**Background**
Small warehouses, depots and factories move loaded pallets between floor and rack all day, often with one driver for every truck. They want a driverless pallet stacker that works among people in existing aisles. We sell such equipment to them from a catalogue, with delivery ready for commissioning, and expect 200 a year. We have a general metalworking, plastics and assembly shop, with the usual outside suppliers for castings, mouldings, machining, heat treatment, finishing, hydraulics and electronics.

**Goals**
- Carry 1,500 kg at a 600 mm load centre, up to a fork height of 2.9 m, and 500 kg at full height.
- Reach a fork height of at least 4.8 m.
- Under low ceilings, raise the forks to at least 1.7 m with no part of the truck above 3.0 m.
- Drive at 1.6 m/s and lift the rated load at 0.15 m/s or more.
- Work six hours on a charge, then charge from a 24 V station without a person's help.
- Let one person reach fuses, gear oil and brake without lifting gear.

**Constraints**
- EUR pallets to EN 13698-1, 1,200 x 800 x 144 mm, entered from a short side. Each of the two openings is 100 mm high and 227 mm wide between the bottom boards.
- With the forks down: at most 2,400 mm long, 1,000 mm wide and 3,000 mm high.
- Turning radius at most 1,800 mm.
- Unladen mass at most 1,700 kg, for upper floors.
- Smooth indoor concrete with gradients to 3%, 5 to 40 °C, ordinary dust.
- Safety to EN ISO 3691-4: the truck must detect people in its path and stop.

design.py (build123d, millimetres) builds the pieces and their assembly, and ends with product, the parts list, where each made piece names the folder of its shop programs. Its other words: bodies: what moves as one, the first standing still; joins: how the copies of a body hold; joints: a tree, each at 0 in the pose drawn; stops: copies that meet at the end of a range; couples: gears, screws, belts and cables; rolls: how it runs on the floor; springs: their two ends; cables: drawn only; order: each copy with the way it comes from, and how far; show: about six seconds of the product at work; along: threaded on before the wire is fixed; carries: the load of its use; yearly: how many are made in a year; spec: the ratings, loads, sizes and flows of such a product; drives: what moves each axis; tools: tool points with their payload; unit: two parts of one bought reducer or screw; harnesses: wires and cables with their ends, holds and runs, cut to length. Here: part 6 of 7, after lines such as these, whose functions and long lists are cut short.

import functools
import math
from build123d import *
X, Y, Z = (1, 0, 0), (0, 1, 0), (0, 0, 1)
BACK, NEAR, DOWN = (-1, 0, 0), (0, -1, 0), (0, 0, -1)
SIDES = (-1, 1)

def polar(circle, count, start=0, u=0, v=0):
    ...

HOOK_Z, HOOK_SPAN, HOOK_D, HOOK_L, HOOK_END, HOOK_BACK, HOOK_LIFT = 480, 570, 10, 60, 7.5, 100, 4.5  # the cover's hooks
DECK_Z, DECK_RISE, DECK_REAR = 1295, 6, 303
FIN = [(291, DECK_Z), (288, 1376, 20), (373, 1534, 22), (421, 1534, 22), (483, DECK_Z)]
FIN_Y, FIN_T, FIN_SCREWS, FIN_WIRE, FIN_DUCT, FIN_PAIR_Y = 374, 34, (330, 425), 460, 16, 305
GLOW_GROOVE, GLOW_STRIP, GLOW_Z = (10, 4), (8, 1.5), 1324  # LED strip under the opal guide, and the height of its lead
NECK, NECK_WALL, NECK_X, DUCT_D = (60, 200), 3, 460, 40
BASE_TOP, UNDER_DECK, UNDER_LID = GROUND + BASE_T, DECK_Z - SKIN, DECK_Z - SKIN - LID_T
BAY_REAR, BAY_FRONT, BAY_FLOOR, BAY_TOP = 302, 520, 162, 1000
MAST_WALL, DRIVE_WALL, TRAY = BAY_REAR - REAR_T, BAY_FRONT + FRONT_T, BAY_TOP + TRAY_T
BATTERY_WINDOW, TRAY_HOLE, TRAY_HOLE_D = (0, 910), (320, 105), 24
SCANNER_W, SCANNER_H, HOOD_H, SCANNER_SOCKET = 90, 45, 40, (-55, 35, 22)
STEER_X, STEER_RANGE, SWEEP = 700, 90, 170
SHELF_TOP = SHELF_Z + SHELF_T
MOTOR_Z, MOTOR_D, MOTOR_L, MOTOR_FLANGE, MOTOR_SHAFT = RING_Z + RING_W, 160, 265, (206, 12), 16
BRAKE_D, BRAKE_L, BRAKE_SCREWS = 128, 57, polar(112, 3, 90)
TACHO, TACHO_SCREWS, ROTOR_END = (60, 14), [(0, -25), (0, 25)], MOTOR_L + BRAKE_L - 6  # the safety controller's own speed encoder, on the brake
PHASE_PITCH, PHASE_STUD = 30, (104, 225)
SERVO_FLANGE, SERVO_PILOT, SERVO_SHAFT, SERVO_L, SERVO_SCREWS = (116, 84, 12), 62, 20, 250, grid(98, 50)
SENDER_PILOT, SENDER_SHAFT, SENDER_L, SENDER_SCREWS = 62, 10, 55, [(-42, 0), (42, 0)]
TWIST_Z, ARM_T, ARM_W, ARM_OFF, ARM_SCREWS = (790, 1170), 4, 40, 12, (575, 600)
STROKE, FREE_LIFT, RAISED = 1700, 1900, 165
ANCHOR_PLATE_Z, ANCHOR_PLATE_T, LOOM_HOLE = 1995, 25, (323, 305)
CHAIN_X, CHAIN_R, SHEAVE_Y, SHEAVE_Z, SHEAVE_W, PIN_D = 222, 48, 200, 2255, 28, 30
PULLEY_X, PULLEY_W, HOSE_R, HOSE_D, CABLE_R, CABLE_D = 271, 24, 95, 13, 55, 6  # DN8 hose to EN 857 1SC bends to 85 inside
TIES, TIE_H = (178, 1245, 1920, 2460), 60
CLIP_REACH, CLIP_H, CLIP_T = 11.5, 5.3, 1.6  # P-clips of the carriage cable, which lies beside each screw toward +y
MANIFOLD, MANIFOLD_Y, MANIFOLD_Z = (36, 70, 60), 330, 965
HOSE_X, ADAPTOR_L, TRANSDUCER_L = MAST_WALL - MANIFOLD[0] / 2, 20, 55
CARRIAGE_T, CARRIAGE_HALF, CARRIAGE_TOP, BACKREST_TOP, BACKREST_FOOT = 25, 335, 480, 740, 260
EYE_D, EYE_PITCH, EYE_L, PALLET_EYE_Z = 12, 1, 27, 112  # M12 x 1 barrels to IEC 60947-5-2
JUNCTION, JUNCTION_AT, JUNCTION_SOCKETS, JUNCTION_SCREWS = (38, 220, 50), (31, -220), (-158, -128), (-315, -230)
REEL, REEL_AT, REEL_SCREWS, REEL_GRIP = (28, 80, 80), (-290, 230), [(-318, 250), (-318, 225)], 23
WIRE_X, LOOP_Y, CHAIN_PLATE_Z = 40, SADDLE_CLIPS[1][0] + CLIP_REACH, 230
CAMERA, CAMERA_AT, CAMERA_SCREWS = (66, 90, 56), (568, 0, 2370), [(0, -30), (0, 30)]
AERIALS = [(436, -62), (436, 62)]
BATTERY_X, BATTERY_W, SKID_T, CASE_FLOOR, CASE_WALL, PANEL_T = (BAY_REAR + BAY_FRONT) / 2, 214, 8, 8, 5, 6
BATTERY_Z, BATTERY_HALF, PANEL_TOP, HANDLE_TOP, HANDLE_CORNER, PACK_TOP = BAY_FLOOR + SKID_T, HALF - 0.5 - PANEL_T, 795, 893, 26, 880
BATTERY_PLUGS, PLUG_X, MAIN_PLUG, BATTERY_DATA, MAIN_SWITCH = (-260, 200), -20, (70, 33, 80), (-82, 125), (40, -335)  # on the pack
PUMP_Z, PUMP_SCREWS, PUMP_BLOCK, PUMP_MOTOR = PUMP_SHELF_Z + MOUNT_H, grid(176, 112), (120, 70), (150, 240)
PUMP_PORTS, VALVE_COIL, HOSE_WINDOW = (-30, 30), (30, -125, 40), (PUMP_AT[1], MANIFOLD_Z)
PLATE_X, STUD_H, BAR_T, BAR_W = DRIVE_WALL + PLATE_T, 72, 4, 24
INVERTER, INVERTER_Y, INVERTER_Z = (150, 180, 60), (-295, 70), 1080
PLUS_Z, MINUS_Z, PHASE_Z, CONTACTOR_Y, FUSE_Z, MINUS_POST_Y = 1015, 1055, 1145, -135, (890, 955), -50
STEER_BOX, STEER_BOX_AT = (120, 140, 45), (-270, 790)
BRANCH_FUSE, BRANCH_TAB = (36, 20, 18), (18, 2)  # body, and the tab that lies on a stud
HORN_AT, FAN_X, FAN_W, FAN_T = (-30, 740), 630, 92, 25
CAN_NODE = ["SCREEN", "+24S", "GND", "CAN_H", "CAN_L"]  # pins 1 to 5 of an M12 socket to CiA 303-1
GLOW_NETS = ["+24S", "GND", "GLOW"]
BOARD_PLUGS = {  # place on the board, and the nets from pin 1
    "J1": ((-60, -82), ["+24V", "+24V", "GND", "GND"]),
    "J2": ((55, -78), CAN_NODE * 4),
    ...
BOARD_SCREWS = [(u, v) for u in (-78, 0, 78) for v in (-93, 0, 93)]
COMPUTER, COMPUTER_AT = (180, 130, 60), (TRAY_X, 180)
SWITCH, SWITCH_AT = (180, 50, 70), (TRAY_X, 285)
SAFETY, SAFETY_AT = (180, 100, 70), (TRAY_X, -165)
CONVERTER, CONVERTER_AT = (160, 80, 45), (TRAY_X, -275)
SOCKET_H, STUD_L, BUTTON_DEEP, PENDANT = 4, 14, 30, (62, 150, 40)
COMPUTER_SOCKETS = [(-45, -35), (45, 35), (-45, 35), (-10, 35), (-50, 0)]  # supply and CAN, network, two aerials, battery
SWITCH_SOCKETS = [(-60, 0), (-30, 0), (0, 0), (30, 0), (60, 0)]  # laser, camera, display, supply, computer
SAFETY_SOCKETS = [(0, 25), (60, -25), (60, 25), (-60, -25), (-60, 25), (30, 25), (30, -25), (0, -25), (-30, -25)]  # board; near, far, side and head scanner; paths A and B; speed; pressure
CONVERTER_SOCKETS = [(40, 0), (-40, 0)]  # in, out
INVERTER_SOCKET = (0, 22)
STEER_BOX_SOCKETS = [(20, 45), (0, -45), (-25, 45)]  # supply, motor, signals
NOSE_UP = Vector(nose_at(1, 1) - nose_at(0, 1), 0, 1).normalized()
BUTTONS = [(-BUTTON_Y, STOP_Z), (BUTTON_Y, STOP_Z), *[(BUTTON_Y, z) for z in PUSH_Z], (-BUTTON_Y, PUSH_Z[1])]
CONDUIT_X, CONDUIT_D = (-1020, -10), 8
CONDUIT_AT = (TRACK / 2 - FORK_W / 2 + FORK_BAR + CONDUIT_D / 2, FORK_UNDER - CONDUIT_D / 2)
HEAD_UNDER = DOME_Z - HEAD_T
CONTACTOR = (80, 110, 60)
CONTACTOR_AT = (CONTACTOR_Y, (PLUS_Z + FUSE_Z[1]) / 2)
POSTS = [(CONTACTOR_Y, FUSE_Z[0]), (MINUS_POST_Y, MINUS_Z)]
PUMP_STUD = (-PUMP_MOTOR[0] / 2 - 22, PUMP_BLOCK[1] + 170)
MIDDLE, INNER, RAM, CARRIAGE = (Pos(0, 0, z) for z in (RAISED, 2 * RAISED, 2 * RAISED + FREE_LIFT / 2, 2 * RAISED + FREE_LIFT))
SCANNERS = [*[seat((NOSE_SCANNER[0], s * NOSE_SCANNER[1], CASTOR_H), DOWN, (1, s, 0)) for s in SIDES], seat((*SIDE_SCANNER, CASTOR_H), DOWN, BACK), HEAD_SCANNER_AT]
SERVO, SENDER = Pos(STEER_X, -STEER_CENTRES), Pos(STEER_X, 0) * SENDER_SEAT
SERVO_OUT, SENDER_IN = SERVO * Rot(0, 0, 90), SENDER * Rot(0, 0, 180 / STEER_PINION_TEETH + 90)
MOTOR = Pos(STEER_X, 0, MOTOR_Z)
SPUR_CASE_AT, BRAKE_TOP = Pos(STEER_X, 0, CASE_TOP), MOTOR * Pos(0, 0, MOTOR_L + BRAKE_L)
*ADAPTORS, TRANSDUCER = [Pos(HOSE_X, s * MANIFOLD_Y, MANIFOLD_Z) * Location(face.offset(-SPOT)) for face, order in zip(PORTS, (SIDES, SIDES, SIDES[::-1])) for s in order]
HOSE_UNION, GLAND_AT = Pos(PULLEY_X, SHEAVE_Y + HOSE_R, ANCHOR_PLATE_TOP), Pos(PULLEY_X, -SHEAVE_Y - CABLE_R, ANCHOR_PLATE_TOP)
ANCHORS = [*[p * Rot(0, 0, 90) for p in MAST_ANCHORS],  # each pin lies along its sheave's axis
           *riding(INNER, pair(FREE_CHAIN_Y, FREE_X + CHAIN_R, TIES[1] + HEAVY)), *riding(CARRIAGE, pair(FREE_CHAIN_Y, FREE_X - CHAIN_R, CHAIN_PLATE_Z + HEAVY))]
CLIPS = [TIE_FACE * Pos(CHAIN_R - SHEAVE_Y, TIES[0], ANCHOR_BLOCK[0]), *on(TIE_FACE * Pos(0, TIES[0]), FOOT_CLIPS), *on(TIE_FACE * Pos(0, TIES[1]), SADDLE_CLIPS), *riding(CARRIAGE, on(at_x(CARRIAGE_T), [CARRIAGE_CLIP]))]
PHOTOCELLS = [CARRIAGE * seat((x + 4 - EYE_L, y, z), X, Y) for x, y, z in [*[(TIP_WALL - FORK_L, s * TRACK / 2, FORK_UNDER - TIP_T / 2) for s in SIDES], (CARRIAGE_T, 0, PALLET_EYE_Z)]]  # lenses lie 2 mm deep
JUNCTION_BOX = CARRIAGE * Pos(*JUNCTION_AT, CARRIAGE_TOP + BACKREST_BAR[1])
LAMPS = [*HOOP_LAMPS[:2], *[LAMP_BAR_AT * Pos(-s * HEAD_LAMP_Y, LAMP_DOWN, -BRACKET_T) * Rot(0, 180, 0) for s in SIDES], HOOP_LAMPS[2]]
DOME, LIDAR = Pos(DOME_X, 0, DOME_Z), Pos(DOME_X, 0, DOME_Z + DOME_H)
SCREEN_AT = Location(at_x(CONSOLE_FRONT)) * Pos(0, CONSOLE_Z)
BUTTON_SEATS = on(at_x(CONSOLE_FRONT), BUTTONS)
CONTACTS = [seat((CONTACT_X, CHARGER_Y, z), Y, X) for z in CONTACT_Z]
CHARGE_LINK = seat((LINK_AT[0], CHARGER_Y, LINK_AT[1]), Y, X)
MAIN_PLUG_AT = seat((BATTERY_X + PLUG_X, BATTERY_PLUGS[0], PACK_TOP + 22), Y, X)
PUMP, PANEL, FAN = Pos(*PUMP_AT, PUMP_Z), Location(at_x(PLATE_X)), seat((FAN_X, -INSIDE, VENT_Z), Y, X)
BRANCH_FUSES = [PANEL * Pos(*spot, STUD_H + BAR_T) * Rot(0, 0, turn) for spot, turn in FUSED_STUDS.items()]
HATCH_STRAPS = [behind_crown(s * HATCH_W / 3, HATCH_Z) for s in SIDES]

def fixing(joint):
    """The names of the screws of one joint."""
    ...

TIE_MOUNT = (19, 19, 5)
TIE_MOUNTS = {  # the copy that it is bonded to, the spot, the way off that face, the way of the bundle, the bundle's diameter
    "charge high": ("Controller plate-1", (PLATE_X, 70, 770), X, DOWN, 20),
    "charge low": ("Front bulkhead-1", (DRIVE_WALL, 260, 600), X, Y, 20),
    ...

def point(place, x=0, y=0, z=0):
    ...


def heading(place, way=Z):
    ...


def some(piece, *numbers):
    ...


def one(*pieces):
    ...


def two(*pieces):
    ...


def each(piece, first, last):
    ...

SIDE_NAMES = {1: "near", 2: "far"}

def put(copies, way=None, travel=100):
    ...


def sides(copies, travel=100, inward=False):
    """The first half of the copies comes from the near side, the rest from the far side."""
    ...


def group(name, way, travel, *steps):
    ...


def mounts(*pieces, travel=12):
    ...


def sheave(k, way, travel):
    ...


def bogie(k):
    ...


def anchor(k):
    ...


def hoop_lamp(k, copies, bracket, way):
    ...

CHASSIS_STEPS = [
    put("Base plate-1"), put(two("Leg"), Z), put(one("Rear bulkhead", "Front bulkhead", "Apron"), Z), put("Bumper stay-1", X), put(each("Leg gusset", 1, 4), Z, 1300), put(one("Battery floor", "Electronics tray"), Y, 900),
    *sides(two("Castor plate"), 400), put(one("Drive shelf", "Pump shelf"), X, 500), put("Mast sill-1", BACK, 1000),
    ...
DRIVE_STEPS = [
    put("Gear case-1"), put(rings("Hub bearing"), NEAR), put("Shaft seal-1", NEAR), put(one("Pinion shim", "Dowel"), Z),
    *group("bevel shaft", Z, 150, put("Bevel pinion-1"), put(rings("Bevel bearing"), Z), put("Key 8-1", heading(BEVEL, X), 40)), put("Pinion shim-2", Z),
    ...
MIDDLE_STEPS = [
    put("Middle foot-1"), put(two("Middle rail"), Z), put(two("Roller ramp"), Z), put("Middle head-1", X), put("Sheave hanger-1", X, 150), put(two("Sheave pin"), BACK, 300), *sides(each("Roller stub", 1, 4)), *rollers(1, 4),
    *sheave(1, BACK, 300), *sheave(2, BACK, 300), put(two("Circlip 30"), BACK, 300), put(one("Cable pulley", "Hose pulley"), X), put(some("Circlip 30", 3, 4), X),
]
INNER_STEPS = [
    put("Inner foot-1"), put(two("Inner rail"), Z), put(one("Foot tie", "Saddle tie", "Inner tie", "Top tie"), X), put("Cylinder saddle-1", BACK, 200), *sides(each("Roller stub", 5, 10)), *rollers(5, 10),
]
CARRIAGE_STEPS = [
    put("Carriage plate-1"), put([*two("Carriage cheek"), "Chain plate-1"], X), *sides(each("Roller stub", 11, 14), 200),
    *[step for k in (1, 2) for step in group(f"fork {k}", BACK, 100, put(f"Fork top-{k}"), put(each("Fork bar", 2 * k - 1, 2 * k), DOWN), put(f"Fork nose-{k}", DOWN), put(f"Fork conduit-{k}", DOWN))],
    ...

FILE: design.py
MAST_STEPS = [
    put("Outer foot-1"), put(two("Outer rail"), Z), *sides(two("Mast lug")), put(two("Anchor plate"), X, 200), put(one("Middle hoop", "Top hoop"), X, 400), *sides(fixing("middle hoop")), *sides(fixing("grease holes")),
    put(one("Mast grommet", "Cable gland"), Z, 40), *group("hose union", Z, 100, put("Hose union-1"), put("Union nut-1", Z)), put("Union nut-2", DOWN),
    *[put([f"Lift barrel-{k}", f"Lift rod-{k}"], Z, 2500) for k in (1, 2)], put(fixing("barrels"), DOWN), put(two("Burst valve"), X), *sides(two("Cylinder strap")), *sides(fixing("straps")),
    *group("middle stage", Z, 2400, *MIDDLE_STEPS), put(fixing("rods"), Z), *group("inner stage", Z, 2400, *INNER_STEPS),
    put(two("Anchor block"), X, 250), put(fixing("anchor blocks"), BACK, 200),
    put(one("Free barrel", "Free rod"), BACK, 300), put(fixing("free cylinder"), Z), put("U bolt-1", BACK, 200), put(some("Nut M8", 9, 10), X, 250),
    *group("carriage", Z, 700, *CARRIAGE_STEPS), put(two("Carriage stop"), Z), put(fixing("carriage stops"), BACK, 60),
    *[step for k in range(1, len(ANCHORS) + 1) for step in anchor(k)],
    *group("crosshead", Z, 400, put("Crosshead-1"), put("Crosshead pin-1", Y, 250), *sides(two("Sheave spacer")), *sheave(3, NEAR, 100), *sheave(4, Y, 100), *sides(some("Circlip 30", 5, 6))),
    put("Height encoder-1", BACK), put(fixing("reel"), BACK), *mounts("Cylinder strap", "Top hoop"), put(each("Cable clip", 1, 4), X), put(fixing("clips")[:4], X),
]
HEAD_STEPS = [
    put("Head post-1"), put("Post flange-1", BACK), put("Head plate-1", Z), put([*two("Scanner cheek"), "Lamp bar-1"], DOWN, 250),
    *group("camera saddle", DOWN, 200, put("Camera saddle-1"), put("Camera arm-1", X)), *[put(fixing("camera saddle")[a:b], way, 40) for a, b, way in ((0, 2, NEAR), (2, 6, X), (6, 8, Y))], *mounts("Camera saddle", "Head plate"),
    put("Camera-1", DOWN), put(fixing("camera"), Z, 50), put(["Scanner housing-4", "Scanner hood-4"], DOWN, 200), *sides(fixing("head scanner"), 200),
    *[put(lamp, heading(LAMPS[2])) for lamp in (["Line projector-3", "Red lens-3"], one("Warning lamp", "Blue lens"))], put(fixing("lamps")[4:8], heading(LAMPS[2], DOWN)), put(two("Aerial"), Z),
    *group("dome", Z, 150, put("Dome-1"), put("Navigation laser-1", Z), put("Lidar pedestal-1", DOWN, 150), put(fixing("lidar"), DOWN, 150)), put(fixing("pedestal"), DOWN),
]
PANEL_STEPS = [
    put("Controller plate-1"), *mounts("Controller plate"), put([*two("Inverter", "Terminal post"), *one("Contactor", "Steering controller", "Horn")], X), put(fixing("panel units"), X),
    put(one("Plus bar", "Minus bar", "Main fuse"), X), put(one("Steering fuse", "Auxiliary fuse"), X), put(each("Nut M8", 1, 8), X),
]
DECK_STEPS = [
    put("Deck-1"), put("Deck cap-1", Z), *group("bay lid", DOWN, 200, put("Bay lid-1"), put("Console backing-1", Z), *mounts("Bay lid")),
    *[step for k in (1, 2) for step in group(f"fin {k}", Z, 100, put(f"Fin-{k}"), put(f"Light strip-{k}", Z, 250), {"put": [f"Light guide-{k}"], "from": Y, "travel": 60})], put(fixing("fins"), DOWN),
    *group("console", Z, 100, put("Console stand-1"), put("Console neck-1", X), *mounts("Console stand"),
           *group("console front", X, 100, put("Console shell-1"), put(one("Display", "Display glass"), X), put(each("Console standoff", 1, 4), BACK),
                  *[put([f"Stop button-{k}", f"Stop head-{k}"], X) for k in (1, 2)], put(one("Push button", "Reset cap"), X), put(["Push button-2", "Start cap-1"], X), put("Blanking plug-1", X), put(each("Button ring", 1, len(BUTTONS)), BACK)),
           put(fixing("console"), BACK)),
    put(fixing("stand"), Z, 300),
]
ORDER = [
    *CHASSIS_STEPS, *bogie(1), *bogie(2),
    *[put([f"Castor {part}-{k}" for part in ("top", "stem", "spring", "fork", "wheel")], DOWN, 320) for k in (1, 2)], put(fixing("castors"), DOWN, 200),
    *[put([f"Scanner housing-{k}", f"Scanner hood-{k}"], way, 150) for k, way in ((1, NEAR), (2, Y))], {"put": ["Scanner housing-3", "Scanner hood-3"], "path": [[0, 0, -42], [0, -200, 0]]}, put(fixing("nose scanners") + fixing("side scanner"), Z, 40),
    *group("drive unit", DOWN, 850, *DRIVE_STEPS), put(fixing("slewing ring"), Z),
    *group("steering motor", Z, 150, put(one("Steering motor", "Steering output")), put("Key 6-1", Y), put("Steering pinion-1", DOWN), put("Circlip 20-5", DOWN)), put(fixing("servo"), Z),
    *group("angle encoder", Z, 150, put(one("Angle encoder", "Encoder shaft")), put("Encoder pinion-1", DOWN), put("Set screw M4x8-1", heading(SENDER_IN, X), 60)), put(fixing("sender"), Z),
    put("Fan-1", Y), put(fixing("fan"), Y), *group("panel", Z, 650, *PANEL_STEPS), {"put": fixing("panel"), "path": [[160, 0, 0], [0, 0, 700]]}, put("Cable boom-1", X, 400), put(fixing("boom"), X),
    *[step for k in (1, 2) for step in group(f"contact {k}", Y, 100, put(f"Contact block-{k}"), put(f"Contact plate-{k}", Y), put(fixing("contacts")[6 * k - 6 : 6 * k], Y), put(f"Contact sleeve-{k}", NEAR), put(fixing("terminals")[k - 1], NEAR))],
    put("Charge link-1", Y), put(fixing("contact blocks") + fixing("charge link"), Y),
    put(each("Rubber mount", 1, 4), Z, 400), *group("power unit", Z, 900, put("Valve block-1"), put("Pump motor-1", Z), put(fixing("pump motor"), DOWN), put("Oil tank-1", DOWN, 550), put(fixing("tank"), Z)),
    put(fixing("pump"), Z, 400), put(two("Manifold"), BACK, 300), put(fixing("manifolds"), X), put(["Pressure transducer-1", "Hose adaptor-5"], Z), put(two("Hose adaptor"), X), put(some("Hose adaptor", 3, 4), DOWN),
    *sides(each("Hook pin", 1, 4), 80, inward=True),
    put([*one("Computer", "Network switch", "Safety controller", "Converter"), *each("Board standoff", 1, len(BOARD_SCREWS))], Z, 320), put("IO board-1", Z, 320), put(fixing("tray units") + fixing("board"), Z),
    {"group": "mast", "steps": MAST_STEPS}, {"put": ["@mast"], "path": [[0, 0, 15], [-1400, 0, 0]]}, {"put": fixing("mast foot"), "path": [[0, 0, 50], [-500, 0, 0]]},
    {"put": fixing("mast lugs"), "path": [[150, 0, 0], [0, 0, 400]]},
    *hoop_lamp(5, ["Warning lamp-2", "Blue lens-2"], 3, DOWN), {"put": fixing("rear lamp"), "path": [[-30, 0, 0], [0, 0, 500]]}, *group("head", X, 600, *HEAD_STEPS), put(fixing("post"), X),
    *hoop_lamp(1, one("Line projector", "Red lens"), 1, NEAR), *hoop_lamp(2, ["Line projector-2", "Red lens-2"], 2, Y), *sides(fixing("lamp brackets")), {"put": two("Keeper pin"), "path": [[100, 0, 0], [0, 0, 400]]},
    put(two("Battery skid"), NEAR, 900), put(fixing("skids"), Z),
    *group("battery", NEAR, 900, put("Battery bottom-1"), put("Battery wall-1", BACK), put("Battery wall-2", X), *sides(two("Battery panel")), put("Battery pack-1", Z, 750), *sides(fixing("pack"))),
    {"put": ["Battery plug-1"], "path": [[0, 40, 0], [0, 0, 50], [0, -400, 0]]}, *sides(two("Lock plate")), *sides(fixing("locks")),
    {"group": "bumper", "steps": [put("Bumper-1"), put(two("Bumper lid"), Z)]}, {"put": ["@bumper"], "path": [[0, 0, 70], [500, 0, 0]]}, *sides(fixing("bumper")),
    *group("deck", Z, 200, *DECK_STEPS), put(fixing("deck front") + fixing("deck rear"), Z), put("Pendant-1", NEAR, 150), *sides(one("Near cheek", "Far cheek")),
    # hatch, one screw and nose come off by themselves, for fuses, oil and brake
    {"group": "nose", "steps": [put("Nose cover-1"), put([*one("Near hanger", "Far hanger", "Nose bracket"), *two("Hatch strap")], BACK, 150), *[put(f"Hatch magnet-{k}", heading(p), 30) for k, p in enumerate(HATCH_STRAPS, 1)]]},
    {"put": ["@nose"], "path": [[0, 0, HOOK_LIFT], Vector(Y).cross(NOSE_UP) * 250]}, put(fixing("nose"), X),
    *group("hatch", X, 60, put("Hatch-1"), put(two("Hatch striker"), BACK, 30)), put("Pallet-1", BACK, 1300),
]

# ---------------------------------------------------------------- wiring
#
# Rails: BAT, 25.6 V from the pack through the 350 A plug, 70 mm2 leads and the 300 A strip fuse; behind the 400 A contactor it feeds both inverters by the bars.
#   A rated lift draws 205 A, full traction 138 A, the rest 26 A; the truck only creeps while it lifts, so the most is 290 A, and 135 A over a cycle.
#   STEER (20 A) is fused on the plus bar, behind the contactor, and AUX (15 A) on the contactor's battery stud; AUX feeds the 300 W converter, whose +24V (10 A) goes to the IO board.
#   The board fuses it as +24C (computer and switch), +24F (safety controller and scanners), +24L (lamps, horn, fan), +24S (sensors, the drives' logic, 5 V logic).
# Stop: both stop buttons (two channels) and the four scanners open two relay paths of the safety controller. Each has a plug of its own, and neither crosses the board.
#   Path A drops the contactor, whose mirror contact it reads back, and with it traction, pump and steering; it also opens the brake's plus.
#   Path B takes safe torque off on all three motor controllers, shuts the lowering valve and opens the brake's minus.
#   Brake and contactor have varistors and no diodes, so they fall in at once. In a scanner's warning field the motor brakes first.
# The safety controller picks the scanners' fields by its own speed encoder and by the safe angle and height encoders. It weighs the load by the lift pressure,
#   limits height and speed by it, and stops lowering when the pressure falls below the empty carriage's, as it does when a chain goes slack.
#   It bars high lifts when the height encoder's tilt sensor finds the floor off level, and forks-first travel with a load below 0.25 m or bare forks raised to less than 0.2 m.
# Traction motor and its encoder: inverter 1. Pump motor: inverter 2. Steering motor: steering controller.
# The charging plates are dead until the pack closes its charge contactor. No current returns through the chassis.
# Angle and height encoder, charge link, controllers and computer: CAN at 125 kbit/s, a star that the board terminates; the pack has a line of its own.
#   At each of the board's CAN plugs, 24 V TVS arrays clamp both lines to the ground plane.
# Navigation laser, camera and display: Ethernet with power.


def end(copy, by, at, out, **more):
    return {"on": copy, "by": by, "at": list(at), "out": out, **more}


def header(ref):
    return {"board": "IO board-1", "ref": ref, "keyed": f"label {ref}, and the length of its lead"}


def socket(copy, by, place, size, spot):
    return end(copy, by, point(place, *spot, size[2] + SOCKET_H), heading(place), row=heading(place, X), keyed="label, and the length of its lead")


def on_tray(copy, size, at, spots):
    return lambda k, by: socket(copy, by, Pos(*at, TRAY), size, spots[k])


def lead(copy, place, spot, out):
    return end(copy, "lead", point(place, *spot), heading(place, out))


def scanner_plug(k, **more):
    return end(f"Scanner housing-{k}", "M12 8", point(SCANNERS[k - 1], *SCANNER_SOCKET), heading(SCANNERS[k - 1], BACK), **more)


def bar_ring(copy, y, z, out):
    return end(copy, "ring M8", (PLATE_X + STUD_H + BAR_T, y, z), out, row=X)


def phase_ring(inverter, k):
    return end(f"Inverter-{inverter}", "ring M8", (PLATE_X + STUD_H, INVERTER_Y[inverter - 1] + k * PHASE_PITCH, PHASE_Z), Z, row=X)


def fuse_tab(copy, place):
    return end(copy, "spade 6.3", point(place, BRANCH_TAB[0] + BRANCH_FUSE[0], 0, BRANCH_FUSE[2] / 2), heading(place, X))


def fin_pair(k, outward, **more):
    """One half of the plug pair under a fin."""
    side = SIDES[k - 1]
    return end("Bay lid-1", "JST SM 3", (FIN_WIRE, side * FIN_PAIR_Y, UNDER_LID - 8), (0, outward * side, 0), row=X, **more)


def ties(*names):
    rows = {name: (k, *TIE_MOUNTS[name][1:]) for k, name in enumerate(TIE_MOUNTS, 1) if name in names}
    return {name: {"tie": f"Tie mount-{k}", "at": Vector(spot) + Vector(off) * (TIE_MOUNT[2] + d / 2 + 0.3), "along": way} for name, (k, spot, off, way, d) in rows.items()}


COLOURS = ["brown", "blue", "white", "black", "grey", "pink", "violet", "orange", "green", "yellow"]
CAN_CABLE, LAMP_CABLE, EYE_CABLE, SCANNER_CABLE = ("5x0.34 screened cable", 6.1), ("2x0.34 cable", 4), ("3x0.14 cable", 3.2), ("8x0.14 cable", 5.6)
ENCODER_CABLE = ("6x0.14 screened robot cable", 5.4)
SENSOR_PINS = (1, 3, 4, 2)  # plus, 0 V and the outputs of an M8 or M12 socket to IEC 60947-5-2
DRIVES = ("traction", "pump", "steering")
SCANNER_NETS = ["+24F", "GND", "OSSD_1", "OSSD_2", "FIELD_1", "FIELD_2", "FIELD_3", "WARNING"]


def cable(kind, start, finish, nets, amps, pins=None, far_pins=None):
    """A cable whose cores leave and arrive on the given pins, or on pin 1 onward."""
    cores = [[net, *[str(row[k] if row else k + 1) for row in (pins, far_pins)], COLOURS[k], amps] for k, net in enumerate(nets)]
    return {"kind": kind[0], "d": kind[1], "from": start, "to": finish, "cores": cores}


def board_cable(kind, ref, first, finish, amps, far_pins=None):
    pins = range(first, first + int(kind[0].split("x")[0]))
    return cable(kind, ref, finish, [BOARD_PLUGS[ref][1][p - 1] for p in pins], amps, pins, far_pins)


def board_wires(ref, first, count, finish, size, amps):
    return [[BOARD_PLUGS[ref][1][first + k - 1], f"{ref}.{first + k}", f"{finish}.{k + 1}", f"{size} {COLOURS[k]}", amps] for k in range(count)]


def patch(start, finish, kind="Cat6", d=5.6):
    return {"kind": kind, "d": d, "from": start, "to": finish, "amps": 0.3}


def hose(start, finish):
    return [{"kind": "black hydraulic hose DN8, EN 857 1SC, 215 bar", "d": HOSE_D, "from": start, "to": finish}]


def adaptor(k):
    return end(f"Hose adaptor-{k}", "fitting", point(ADAPTORS[k - 1], z=ADAPTOR_L), heading(ADAPTORS[k - 1]), after=f"Hose adaptor-{k}")


def pump_port(k):
    return end("Valve block-1", "fitting", point(PUMP, -PUMP_BLOCK[0] / 2, PUMP_PORTS[k - 1], MANIFOLD_Z - PUMP_Z), BACK)


def harness(name, ends, runs, holds=None, after=fixing("lamp brackets")[-1], **leads):
    return {"name": name, "after": after, "ends": ends, "holds": holds or {}, "runs": runs, **leads}


computer, switch = on_tray("Computer-1", COMPUTER, COMPUTER_AT, COMPUTER_SOCKETS), on_tray("Network switch-1", SWITCH, SWITCH_AT, SWITCH_SOCKETS)
safety, converter = on_tray("Safety controller-1", SAFETY, SAFETY_AT, SAFETY_SOCKETS), on_tray("Converter-1", CONVERTER, CONVERTER_AT, CONVERTER_SOCKETS)
STEER_PLUGS = [socket("Steering controller-1", by, PANEL * Pos(STEER_BOX_AT), STEER_BOX, spot) for by, spot in zip(("Mega-Fit 2", "M23 9", "Micro-Fit 2x3"), STEER_BOX_SOCKETS)]
INVERTER_PLUGS = [socket(f"Inverter-{k}", "Micro-Fit 2x6", PANEL * Pos(y, INVERTER_Z), INVERTER, INVERTER_SOCKET) for k, y in enumerate(INVERTER_Y, 1)]
UVW = {"U": -1, "V": 0, "W": 1}
SERVO_NETS = ["STEER_U", "STEER_V", "STEER_W", "HALL_5V", "HALL_0V", "HALL_A", "HALL_B", "HALL_C", "STEER_TEMP"]
SERVO_CORES = [[net, str(k + 1), str(k + 1), *((f"{COLOURS[k]} 4 mm2", 15) if k < 3 else (COLOURS[k], 0.05))] for k, net in enumerate(SERVO_NETS)]
UP, MID_TOP = CARRIAGE.position.Z, SHEAVE_Z + RAISED
CLIP_HOLDS = {name: {"by": f"Cable clip-{k}", "at": point(CLIPS[k - 1], CLIP_REACH, 0, CLIP_H), "along": way}
              for k, (name, way) in enumerate({"cable foot": DOWN, "cable return": Z, "cable saddle": Z, "loop fixed": DOWN, "loop moving": Z}.items(), 1)}
GLOW_LEAD = FIN[4][0] + (FIN[3][0] - FIN[4][0]) * (GLOW_Z - DECK_Z) / (FIN[3][1] - DECK_Z) - GLOW_GROOVE[1] - 0.2

HARNESSES = [
    harness("Battery", {"pack": end("Battery pack-1", "heavy-duty 2", point(MAIN_PLUG_AT, z=MAIN_PLUG[2]), Y, drawn="Battery plug-1", row=X, amps=350, mm2=70),
                        "fuse post": bar_ring("Terminal post-1", *POSTS[0], Y), "minus post": bar_ring("Terminal post-2", *POSTS[1], DOWN)},
            [["pack", 255, [420, -60, 902], "window"], ["window", 155, [605, -55, 893], "fuse post"], ["window", 225, [615, -35, 925], [628, -50, 990], "minus post"]],
            {"window": {"at": [DRIVE_WALL + 5, -35, BATTERY_WINDOW[1] - 8], "along": X}}, after="Battery plug-1",
            wires=[["BAT+", "pack.1", "fuse post.1", "70 mm2 red flex", 135], ["BAT-", "pack.2", "minus post.1", "70 mm2 black flex", 135]]),
    harness("Battery data", {"pack data": end("Battery pack-1", "M12 5", point(Pos(BATTERY_X, 0), *BATTERY_DATA, PACK_TOP + SOCKET_H), Z, after="@battery"), "battery port": computer(4, "M12 5")},
            [["pack data", 360, [*TRAY_HOLE, BAY_TOP], [318, 125, 1110], [335, 165, 1160], "battery port"]], after="@battery", cables=[cable(CAN_CABLE, "battery port", "pack data", ["BMS_SCREEN", "BMS_WAKE", "BMS_0V", "BMS_H", "BMS_L"], 0.05)]),
    harness("Charging", {"charge plug": end("Battery pack-1", "SB175", (BATTERY_X + PLUG_X, BATTERY_PLUGS[1], PACK_TOP + 22), NEAR, row=X, after="@battery"),
                         **{name: end(screw, "ring M8", point(place), BACK, row=NEAR) for name, screw, place in zip(("low plate", "high plate"), fixing("terminals"), CONTACTS)}},
            [["charge plug", 395, [420, 60, 902], [533, 35, 902], [580, 45, 870], "charge high"], ["charge high", 310, [552, 110, 640], "charge low"],
             ["charge low", 245, [570, 345, 625], [612, 378, 650], [645, 408, 655], "high plate"], ["charge low", 310, [560, 340, 540], [612, 378, 455], [645, 408, 441], "low plate"]],
            ties("charge high", "charge low"), after=fixing("charge link")[-1],
            wires=[["CHARGE+", "charge plug.1", "high plate.1", "35 mm2 red flex", 90], ["BAT-", "charge plug.2", "low plate.1", "35 mm2 black flex", 90]]),
    *[harness(f"Pump phase {phase}", {"pump inverter": phase_ring(2, k), "pump motor": end("Pump motor-1", "ring M8", point(PUMP, -k * PHASE_PITCH, *PUMP_STUD), Z, row=NEAR)},
              [["pump inverter", length, [635 - 15 * k, 122 + 15 * k, 1232 - 15 * k], "pump motor"]], wires=[[f"PUMP_{phase}", "pump inverter.1", "pump motor.1", "50 mm2 black flex", 100]])
      for (phase, k), length in zip(UVW.items(), (270, 205, 145))],
    harness("Auxiliary supply", {"minus stud": bar_ring("Inverter-1", INVERTER_Y[0], MINUS_Z, NEAR), "steering supply": STEER_PLUGS[0],
                                 "steering fuse": fuse_tab("Steering fuse-1", BRANCH_FUSES[0]), "aux fuse": fuse_tab("Auxiliary fuse-1", BRANCH_FUSES[1]), "converter in": converter(0, "Mega-Fit 2")},
            [["minus stud", 230, [620, -335, 1010], [590, -320, 945], "aux tie"], ["steering fuse", 130, [600, -305, 918], "aux tie"], ["aux fuse", 115, [590, -222, 935], "aux tie"],
             ["aux tie", 165, [590, -290, 900], [618, -260, 850], "steering supply"], ["aux tie", 280, [600, -340, 950], "aux flank"], ["aux flank", 415, [600, -345, 1215], [524, -328, 1222], [470, -290, 1160], "converter in"]],
            ties("aux tie", "aux flank"),
            wires=[["STEER+", "steering fuse.1", "steering supply.1", "AWG12 orange", 15], ["AUX+", "aux fuse.1", "converter in.1", "AWG12 brown", 11],
                   ["BAT-", "minus stud.1", "steering supply.2", "AWG12 black", 15], ["BAT-", "minus stud.1", "converter in.2", "AWG12 black", 11]]),
    harness("Steering motor", {"servo drive": STEER_PLUGS[1], "servo": end("Steering motor-1", "M23 9", point(SERVO, z=SHELF_TOP + SERVO_L), Z)}, [["servo drive", 305, [725, -280, 790], [715, -220, 805], "servo"]],
            cables=[{"kind": "9x0.25 hybrid servo cable", "d": 12, "from": "servo drive", "to": "servo", "cores": SERVO_CORES}]),
    harness("Drive bay",
            {"J2": header("J2"), "J3": header("J3"), "traction signals": INVERTER_PLUGS[0], "pump signals": INVERTER_PLUGS[1], "steering signals": STEER_PLUGS[2],
             "path A": safety(5, "Micro-Fit 2x3"), "path B": safety(6, "Micro-Fit 2x4"), "speed input": safety(7, "M12 8"), "speed": lead("Speed encoder-1", BRAKE_TOP, (5, 10, TACHO[1]), Z),
             **{f"inverter {phase}": phase_ring(1, k) for phase, k in UVW.items()},
             **{f"motor {phase}": end("Traction stator-1", "ring M8", point(MOTOR, PHASE_STUD[0], k * PHASE_PITCH, PHASE_STUD[1]), Z, row=X) for phase, k in UVW.items()},
             "motor sensors": lead("Traction stator-1", MOTOR, (51, 51, MOTOR_L), Z), "brake": lead("Brake body-1", MOTOR, (30, -30, MOTOR_L + BRAKE_L), Z),
             "coil": end("Contactor-1", "spade 6.3", point(PANEL * Pos(CONTACTOR_AT), 0, -CONTACTOR[1] / 2, 25), DOWN, row=Y, pitch=12), "horn": lead("Horn-1", PANEL * Pos(HORN_AT), (-38, 0, 24), BACK),
             "fan": lead("Fan-1", FAN, (-FAN_W / 2, 35, 15), BACK), "valve": end("Valve block-1", "Deutsch 2", point(PUMP, *VALVE_COIL), NEAR, row=X),
             "angle": end("Angle encoder-1", "M12 5", point(SENDER, z=SHELF_TOP + SENDER_L + SOCKET_H), Z), "link": end("Charge link-1", "M12 5", point(CHARGE_LINK), NEAR, exit=BACK, after=fixing("charge link")[-1])},
            [["path A", 140, [462, -125, 1110], [485, -100, 1090], "bay tie"], ["path B", 195, [470, -168, 1110], [506, -160, 1095], [506, -105, 1095], "bay tie"],
             ["speed input", 290, [435, -165, 1170], [442, -110, 1140], [470, -92, 1080], "bay tie"],
             ["J2", 115, "bay tie"], ["J3", 135, "bay tie"], {"via": ["bay tie", 300, [485, -105, 1215], [524, -145, 1245], [562, -168, 1205], "panel top"], "cover": "braid"},
             ["panel top", 235, [590, -200, 1080], [650, -250, 1085], "traction signals"], ["panel top", 155, [552, -135, 1080], "pump tie"], ["pump tie", 225, [610, -15, 1105], [655, 35, 1102], "pump signals"],
             ["pump tie", 315, [620, -15, 1085], [670, 60, 990], "valve"], ["panel top", 335, [600, -165, 1080], [660, -200, 1170], [665, -190, 1235], "phase fork"],
             ["inverter U", 255, [625, -290, 1225], "phase fork"], ["inverter V", 225, [625, -268, 1220], "phase fork"], ["inverter W", 195, [625, -245, 1212], "phase fork"],
             {"via": ["phase fork", 205, [696, -25, 1235], "boom"], "cover": "ties"}, ["boom", 440, "arm"],
             ["arm", 260, [740, -15, 715], [800, -30, 670], "motor U"], ["arm", 255, [740, 0, 715], [800, 0, 670], "motor V"], ["arm", 260, [740, 15, 715], [800, 30, 670], "motor W"],
             ["arm", 205, [745, 45, 695], "motor sensors"], ["arm", 130, "brake"], ["arm", 102, "speed"],
             {"via": ["panel top", 200, [551, -195, 1040], "panel middle"], "cover": "braid"}, ["panel middle", 130, [560, -165, 885], "coil"], ["panel middle", 285, [548, -260, 890], [555, -360, 895], "fan"],
             ["panel middle", 265, [590, -195, 880], [640, -220, 870], [645, -275, 845], "steering signals"], {"via": ["panel middle", 285, [550, -190, 760], "panel low"], "cover": "braid"}, ["panel low", 70, "horn"],
             {"via": ["panel low", 335, [545, -40, 650], [540, 40, 540], "low corner"], "cover": "braid"}, ["low corner", 305, [580, 170, 520], [660, 165, 525], [735, 170, 528], "angle"],
             ["low corner", 265, [537, 178, 570], "link tie"], ["link tie", 405, [540, 240, 830], [560, 350, 836], [640, 392, 836], "link"]],
            {**ties("bay tie", "panel top", "pump tie", "panel middle", "panel low", "low corner", "link tie"), "phase fork": {"at": [670, -140, 1250], "along": Y},
             "boom": {"tie": "Cable boom-1", "at": [STEER_X, 0, TWIST_Z[1]], "along": DOWN}, "arm": {"tie": "Motor arm-1", "at": [STEER_X, 0, TWIST_Z[0]], "along": DOWN}},
            wires=[*[[f"DRIVE_{phase}", f"inverter {phase}.1", f"motor {phase}.1", "35 mm2 black flex", 80] for phase in UVW],
                   *[[net, f"path A.{k}", f"coil.{k}", f"0.5 mm2 flex {COLOURS[k - 1]}", 0.6] for k, net in enumerate(("COIL+", "COIL-", "MIRROR_1", "MIRROR_2"), 1)],
                   *[[f"STO_{k}", f"path B.{k}", f"{drive} signals.6", "0.5 mm2 flex yellow", 0.1] for k, drive in enumerate(DRIVES, 1)],
                   ["BRAKE+", "path A.5", "brake.1", "0.5 mm2 flex brown", 1.3], ["BRAKE-", "path B.4", "brake.2", "0.5 mm2 flex blue", 1.3],
                   ["VALVE+", "path B.5", "valve.1", "0.5 mm2 flex brown", 1], ["VALVE", "J3.6", "valve.2", "0.5 mm2 flex blue", 1],
                   *board_wires("J3", 7, 2, "horn", "0.5 mm2 flex", 0.9), *board_wires("J3", 9, 2, "fan", "0.5 mm2 flex", 0.2)],
            cables=[*[board_cable(CAN_CABLE, "J2", len(CAN_NODE) * k + 1, node, 0.1) for k, node in enumerate([*[f"{drive} signals" for drive in DRIVES], "angle"])], board_cable(CAN_CABLE, "J3", 1, "link", 0.1),
                    cable(ENCODER_CABLE, "traction signals", "motor sensors", ["SENSOR_12V", "SENSOR_0V", "TRACK_A", "TRACK_B", "TEMP_1", "TEMP_2"], 0.1, range(7, 13)),
                    cable(ENCODER_CABLE, "speed input", "speed", ["SPEED_24V", "SPEED_0V", "SPEED_A1", "SPEED_B1", "SPEED_A2", "SPEED_B2"], 0.1)]),
    harness("Board supply", {"converter out": converter(1, "Mini-Fit 2x2"), "J1": header("J1")}, [{"via": ["converter out", 310, [345, -240, 1115], [330, -165, 1120], [350, -95, 1100], "J1"], "cover": "sleeve"}],
            wires=board_wires("J1", 1, 4, "converter out", "AWG16", 5)),
    harness("Safety link", {"J4": header("J4"), "safety": safety(0, "Micro-Fit 2x5")}, [["J4", 190, [420, -100, 1135], "safety"]], cables=[board_cable(("10x0.5 screened cable", 8), "J4", 1, "safety", 3)]),
    harness("Computer link", {"J5": header("J5"), "computer": computer(0, "M12 5")}, [["J5", 205, [372, 108, 1155], "computer"]], cables=[board_cable(CAN_CABLE, "J5", 1, "computer", 1.1)]),
    harness("Switch supply", {"J6": header("J6"), "switch": switch(3, "M8 4")}, [["J6", 345, [470, 110, 1140], [445, 240, 1165], "switch"]], cables=[board_cable(LAMP_CABLE, "J6", 1, "switch", 1.5, SENSOR_PINS)]),
    harness("Network", {"computer port": computer(1, "RJ45"), "switch port": switch(4, "RJ45")}, [["computer port", 130, [478, 250, 1140], "switch port"]], cables=[patch("computer port", "switch port")]),
    harness("Nose scanners", {"near scanner": scanner_plug(1, exit=heading(SCANNERS[0], NEAR)), "far scanner": scanner_plug(2), "near input": safety(1, "M12 8"), "far input": safety(2, "M12 8")},
            [["far scanner", 405, [772, 265, 190], [830, 235, 320], [850, 200, 375], "far shelf"], ["far shelf", 230, "near shelf"], ["near shelf", 440, [790, -270, 395], [705, -350, 480], "flank low"],
             ["near scanner", 565, [800, -298, 190], [795, -290, 360], [705, -345, 470], "flank low"], {"via": ["flank low", 521, "flank high"], "cover": "braid"},
             {"via": ["flank high", 370, [660, -360, 1235], [524, -350, 1248], "scanner fork"], "cover": "braid"}, ["scanner fork", 180, [482, -205, 1200], "near input"], ["scanner fork", 235, [482, -165, 1215], "far input"]],
            {**ties("far shelf", "near shelf", "flank low", "flank high"), "scanner fork": {"at": [482, -280, 1245], "along": Y}},
            cables=[cable(SCANNER_CABLE, f"{side} input", f"{side} scanner", SCANNER_NETS, 0.2) for side in SIDE_NAMES.values()]),
    harness("Mast foot", {"side scanner": scanner_plug(3), "height": end("Height encoder-1", "M12 5", (WIRE_X, REEL_AT[0] - REEL[1] / 2 - 10, REEL_AT[1] - 25), NEAR, exit=X, after="@mast"), "side input": safety(3, "M12 8"), "J9": header("J9")},
            [["side scanner", 235, [175, -368, 170], "cheek low"], ["height", 245, [165, -368, 225], "cheek low"], {"via": ["cheek low", 531, "cheek high"], "cover": "braid"},
             {"via": ["cheek high", 520, [192, -336, 1020], [194, -336, 1120], [240, -348, 1195], [297, -352, 1200], "bay near"], "cover": "braid"},
             ["bay near", 300, [440, -330, 1205], [390, -220, 1195], "side input"], ["bay near", 550, [445, -330, 1200], [400, -100, 1190], "J9"]],
            ties("cheek low", "cheek high", "bay near"), after=fixing("board")[-1], cables=[cable(SCANNER_CABLE, "side input", "side scanner", SCANNER_NETS, 0.2), board_cable(CAN_CABLE, "J9", 1, "height", 0.1)]),
    harness("Lift pressure", {"pressure": end("Pressure transducer-1", "M12 4", point(TRANSDUCER, z=TRANSDUCER_L), Z), "pressure input": safety(8, "M12 4")},
            [["pressure", 350, [272, -328, 1160], [297, -324, 1195], [360, -285, 1200], [395, -215, 1170], "pressure input"]], after=fixing("board")[-1],
            cables=[cable(("4x0.25 screened cable", 5.2), "pressure input", "pressure", ["LOAD_24V", "LOAD_0V", "LOAD_1", "LOAD_2"], 0.05, SENSOR_PINS, SENSOR_PINS)]),
    harness("Head",
            {"J7": header("J7"), "laser port": switch(0, "RJ45"), "camera port": switch(1, "RJ45"), "radio 1": computer(2, "SMA"), "radio 2": computer(3, "SMA"), "head input": safety(4, "M12 8"),
             "laser": end("Navigation laser-1", "M12 8", point(LIDAR, z=-8), DOWN, after=fixing("lidar")[-1]), "camera": end("Camera-1", "M12 8", point(Pos(CAMERA_AT), 0, CAMERA[1] / 2 + 8, -CAMERA[2] / 2), Y), "head scanner": scanner_plug(4),
             **{f"aerial {k}": end(f"Aerial-{k}", "SMA", (*spot, HEAD_UNDER), DOWN, after=f"Aerial-{k}") for k, spot in enumerate(AERIALS, 1)},
             **{f"lamp {k}": lead(copy, LAMPS[k - 1], (0, 0, 15), NEAR) for k, copy in enumerate([*each("Line projector", 1, 3), *two("Warning lamp")], 1)}},
            [{"via": ["J7", 375, [420, 100, 1200], "bay fork"], "cover": "braid"}, ["head input", 505, [375, -90, 1215], [410, 150, 1230], "bay fork"], ["radio 1", 210, [395, 215, 1200], "bay fork"], ["radio 2", 200, [418, 218, 1200], "bay fork"],
             ["bay fork", 155, [420, 355, 1205], "bay far"], ["laser port", 215, [385, 300, 1160], [420, 350, 1190], "bay far"], ["camera port", 210, [410, 300, 1160], [425, 350, 1190], "bay far"],
             {"via": ["bay far", 572, [297, 352, 1195], [262, 340, 1260], "strap tie"], "cover": "braid"}, {"via": ["strap tie", 895, [*LOOM_HOLE, 1970], [*LOOM_HOLE, 2040], [*LOOM_HOLE, 2350], [415, 300, 2420], "far hoop"], "cover": "braid", "dressed": True},
             ["far hoop", 395, [425, 330, 2470], [370, 372, 2470], [250, 375, 2465], "lamp 2"], ["far hoop", 280, [415, 150, 2428], [378, 60, 2425], "lamp 5"],
             ["far hoop", 205, [430, 100, 2455], "aerial 2"], ["far hoop", 285, [470, 165, 2420], [550, 150, 2350], "camera"], {"via": ["far hoop", 215, [445, 120, 2490], "head tie"], "cover": "braid"},
             ["head tie", 235, [575, 70, 2480], [600, 20, 2510], "laser"], ["head tie", 130, [580, 50, 2495], "head scanner"], ["head tie", 240, [680, 130, 2503], "lamp 4"],
             {"via": ["far hoop", 270, [490, 90, 2425], "post tie"], "cover": "braid"}, ["post tie", 170, [475, -62, 2425], [440, -62, 2460], "aerial 1"], ["post tie", 355, [540, -100, 2480], [680, -130, 2503], "lamp 3"],
             ["post tie", 295, [470, -110, 2440], "near hoop"], ["near hoop", 340, [415, -340, 2470], [370, -372, 2470], [250, -375, 2465], "lamp 1"]],
            {**ties("bay far", "strap tie", "far hoop", "head tie", "post tie", "near hoop"), "bay fork": {"at": [425, 280, 1230], "along": Y}},
            cables=[patch("laser port", "laser"), patch("camera port", "camera"), *[patch(f"radio {k}", f"aerial {k}", "coax", 2.8) for k in (1, 2)],
                    cable(SCANNER_CABLE, "head input", "head scanner", SCANNER_NETS, 0.2), *[board_cable(LAMP_CABLE, "J7", 2 * k - 1, f"lamp {k}", 0.5) for k in range(1, 6)]]),
    harness("Carriage", {"J8": header("J8"), "junction": end("Junction box-1", "M12 8", point(JUNCTION_BOX, 3, JUNCTION_SOCKETS[0] - JUNCTION_AT[1], -12), DOWN, keyed="male", fitted_in_place=True)},
            [["J8", 325, [350, -70, 1075], [318, -120, 1040], [312, -220, 1035], "bay rear"], ["bay rear", 192, [312, -255, 1170], [284, -255, 1225], "wall top"], ["wall top", 780, "cable fixed"],
             ["cable fixed", 2478, *[[PULLEY_X, y - SHEAVE_Y, z + MID_TOP] for y, z in polar(2 * CABLE_R, 8)[4::-1]], "cable foot"], ["cable foot", 180, *[point(INNER, x, y, TIES[0] - z) for x, y, z in ((256, -143, 30), (233, -108, 52), (210, -76, 25))], "cable return"],
             ["cable return", 1074, "cable saddle"], ["cable saddle", 140, point(INNER, 208, -100, TIES[1] + 50), "loop fixed"],
             ["loop fixed", 1342, *[point(INNER, 120 + x, LOOP_Y - 15 + x / 6, TIES[1] - 25 - z) for x, z in polar(175, 8)[1:5]], "loop moving"], ["loop moving", 44, "junction"]],
            {**ties("bay rear", "wall top"), "cable fixed": {"by": "Cable gland-1", "at": point(GLAND_AT, z=8), "along": Z}, **CLIP_HOLDS},
            cables=[board_cable(("6x0.25 chain cable", CABLE_D), "J8", 1, "junction", 0.2)]),
    harness("Fork sensors", {"sensor plug": end("Junction box-1", "M12 8", point(JUNCTION_BOX, 3, JUNCTION_SOCKETS[1] - JUNCTION_AT[1], -12), DOWN, keyed="female", fitted_in_place=True),
                             **{f"eye {k}": end(f"Photocell-{k}", "M8 3", point(place, z=EYE_L), X, fitted_in_place=True, keyed="its lead reaches no other socket", **({"exit": Z} if k == 3 else {})) for k, place in enumerate(PHOTOCELLS, 1)}},
            [["sensor plug", 151, "carriage high"], ["carriage high", 168, [34, -118, UP + 200], "carriage low"], ["carriage low", 95, "eye 3"],
             ["carriage high", 176, "near heel"], ["carriage low", 224, [33, 100, UP + 165], "far heel"],
             *[{"via": [heel, 1225, *[[x, s * CONDUIT_AT[0], UP + CONDUIT_AT[1]] for x in (CARRIAGE_T + 3, *CONDUIT_X[::-1])], [-1075, s * 160, UP + 75], eye], "cover": "shrink"}
               for s, heel, eye in ((-1, "near heel", "eye 1"), (1, "far heel", "eye 2"))]],
            ties("carriage high", "carriage low", "near heel", "far heel"),
            cables=[cable(EYE_CABLE, "sensor plug", f"eye {k}", ["+24S", "GND", net], 0.05, pins, SENSOR_PINS) for k, net, pins in ((1, "TIP_NEAR", (1, 2, 3)), (2, "TIP_FAR", (1, 2, 4)), (3, "PALLET", (5, 6, 7)))]),
    harness("Console",
            {"J10": header("J10"), "display port": switch(2, "RJ45"), "display": end("Display-1", "RJ45", point(SCREEN_AT, z=-5), BACK, row=Y, exit=DOWN),
             **{name: end(copy, "lead", point(place, z=-BUTTON_DEEP), BACK, row=Y, pitch=5) for name, copy, place in zip(("near stop", "far stop", "reset", "start"), two("Stop button", "Push button"), BUTTON_SEATS)},
             **{f"{side} fin": fin_pair(k, -1, mates=f"Fin light {k}.pair") for k, side in SIDE_NAMES.items()}},
            # two service loops let the deck rise 250 mm, for a hand to reach the plugs
            [{"via": ["J10", 490, [490, 45, 1085], [492, 140, 1105], [492, 175, 1145], [480, 130, 1180], [462, 30, 1180], "duct"], "cover": "braid"},
             ["display port", 615, [430, 245, 1180], [440, 150, 1165], [390, 30, 1150], [370, -30, 1120], [420, -30, 1110], [458, -5, 1160], "duct"], {"via": ["duct", 200, [NECK_X, 0, 1300], [NECK_X - 8, 0, 1380], "console tie"], "cover": "braid"},
             ["duct", 270, [FIN_WIRE, -60, 1271], "near fin tie"], ["duct", 270, [FIN_WIRE, 60, 1271], "far fin tie"], ["near fin tie", 55, "near fin"], ["far fin tie", 55, "far fin"],
             ["duct", 250, [NECK_X + 8, 0, 1300], [NECK_X + 10, 0, 1380], "display"], *[{"via": ["console tie", 235, [442, s * 60, 1480], [442, s * 145, 1520], stop], "cover": "sleeve"} for s, stop in zip(SIDES, ("near stop", "far stop"))],
             ["console tie", 210, [442, 60, 1465], [442, 145, 1465], "reset"], ["console tie", 210, [442, 60, 1455], [442, 145, 1440], "start"]],
            {**ties("near fin tie", "far fin tie", "console tie"), "duct": {"at": [NECK_X, 0, 1230], "along": Z}},
            wires=[*[w for k, line in enumerate("AB") for w in ([f"STOP_{line}1", f"J10.{2 * k + 1}", f"near stop.{2 * k + 1}", "AWG22 yellow", 0.1], [f"STOP_{line}", f"near stop.{2 * k + 2}", f"far stop.{2 * k + 1}", "AWG22 yellow", 0.1],
                                                                [f"STOP_{line}2", f"far stop.{2 * k + 2}", f"J10.{2 * k + 2}", "AWG22 yellow", 0.1])],
                   *[w for first, count, finish in ((5, 2, "reset"), (7, 2, "start"), (9, 3, "near fin"), (12, 3, "far fin")) for w in board_wires("J10", first, count, finish, "AWG22", 0.15)]],
            cables=[patch("display port", "display")]),
    *[harness(f"Fin light {k}", {"strip": end(f"Light strip-{k}", "lead", (GLOW_LEAD, SIDES[k - 1] * FIN_Y, GLOW_Z), BACK, row=Y, pitch=2), "pair": fin_pair(k, 1, mates=f"Console.{side} fin", fitted_in_place=True)},
              [["pair", 110, [FIN_WIRE, SIDES[k - 1] * 368, 1278], "strip"]], wires=[[net, f"pair.{n}", f"strip.{n}", f"AWG22 {COLOURS[n - 1]}", 0.15] for n, net in enumerate(GLOW_NETS, 1)]) for k, side in SIDE_NAMES.items()],
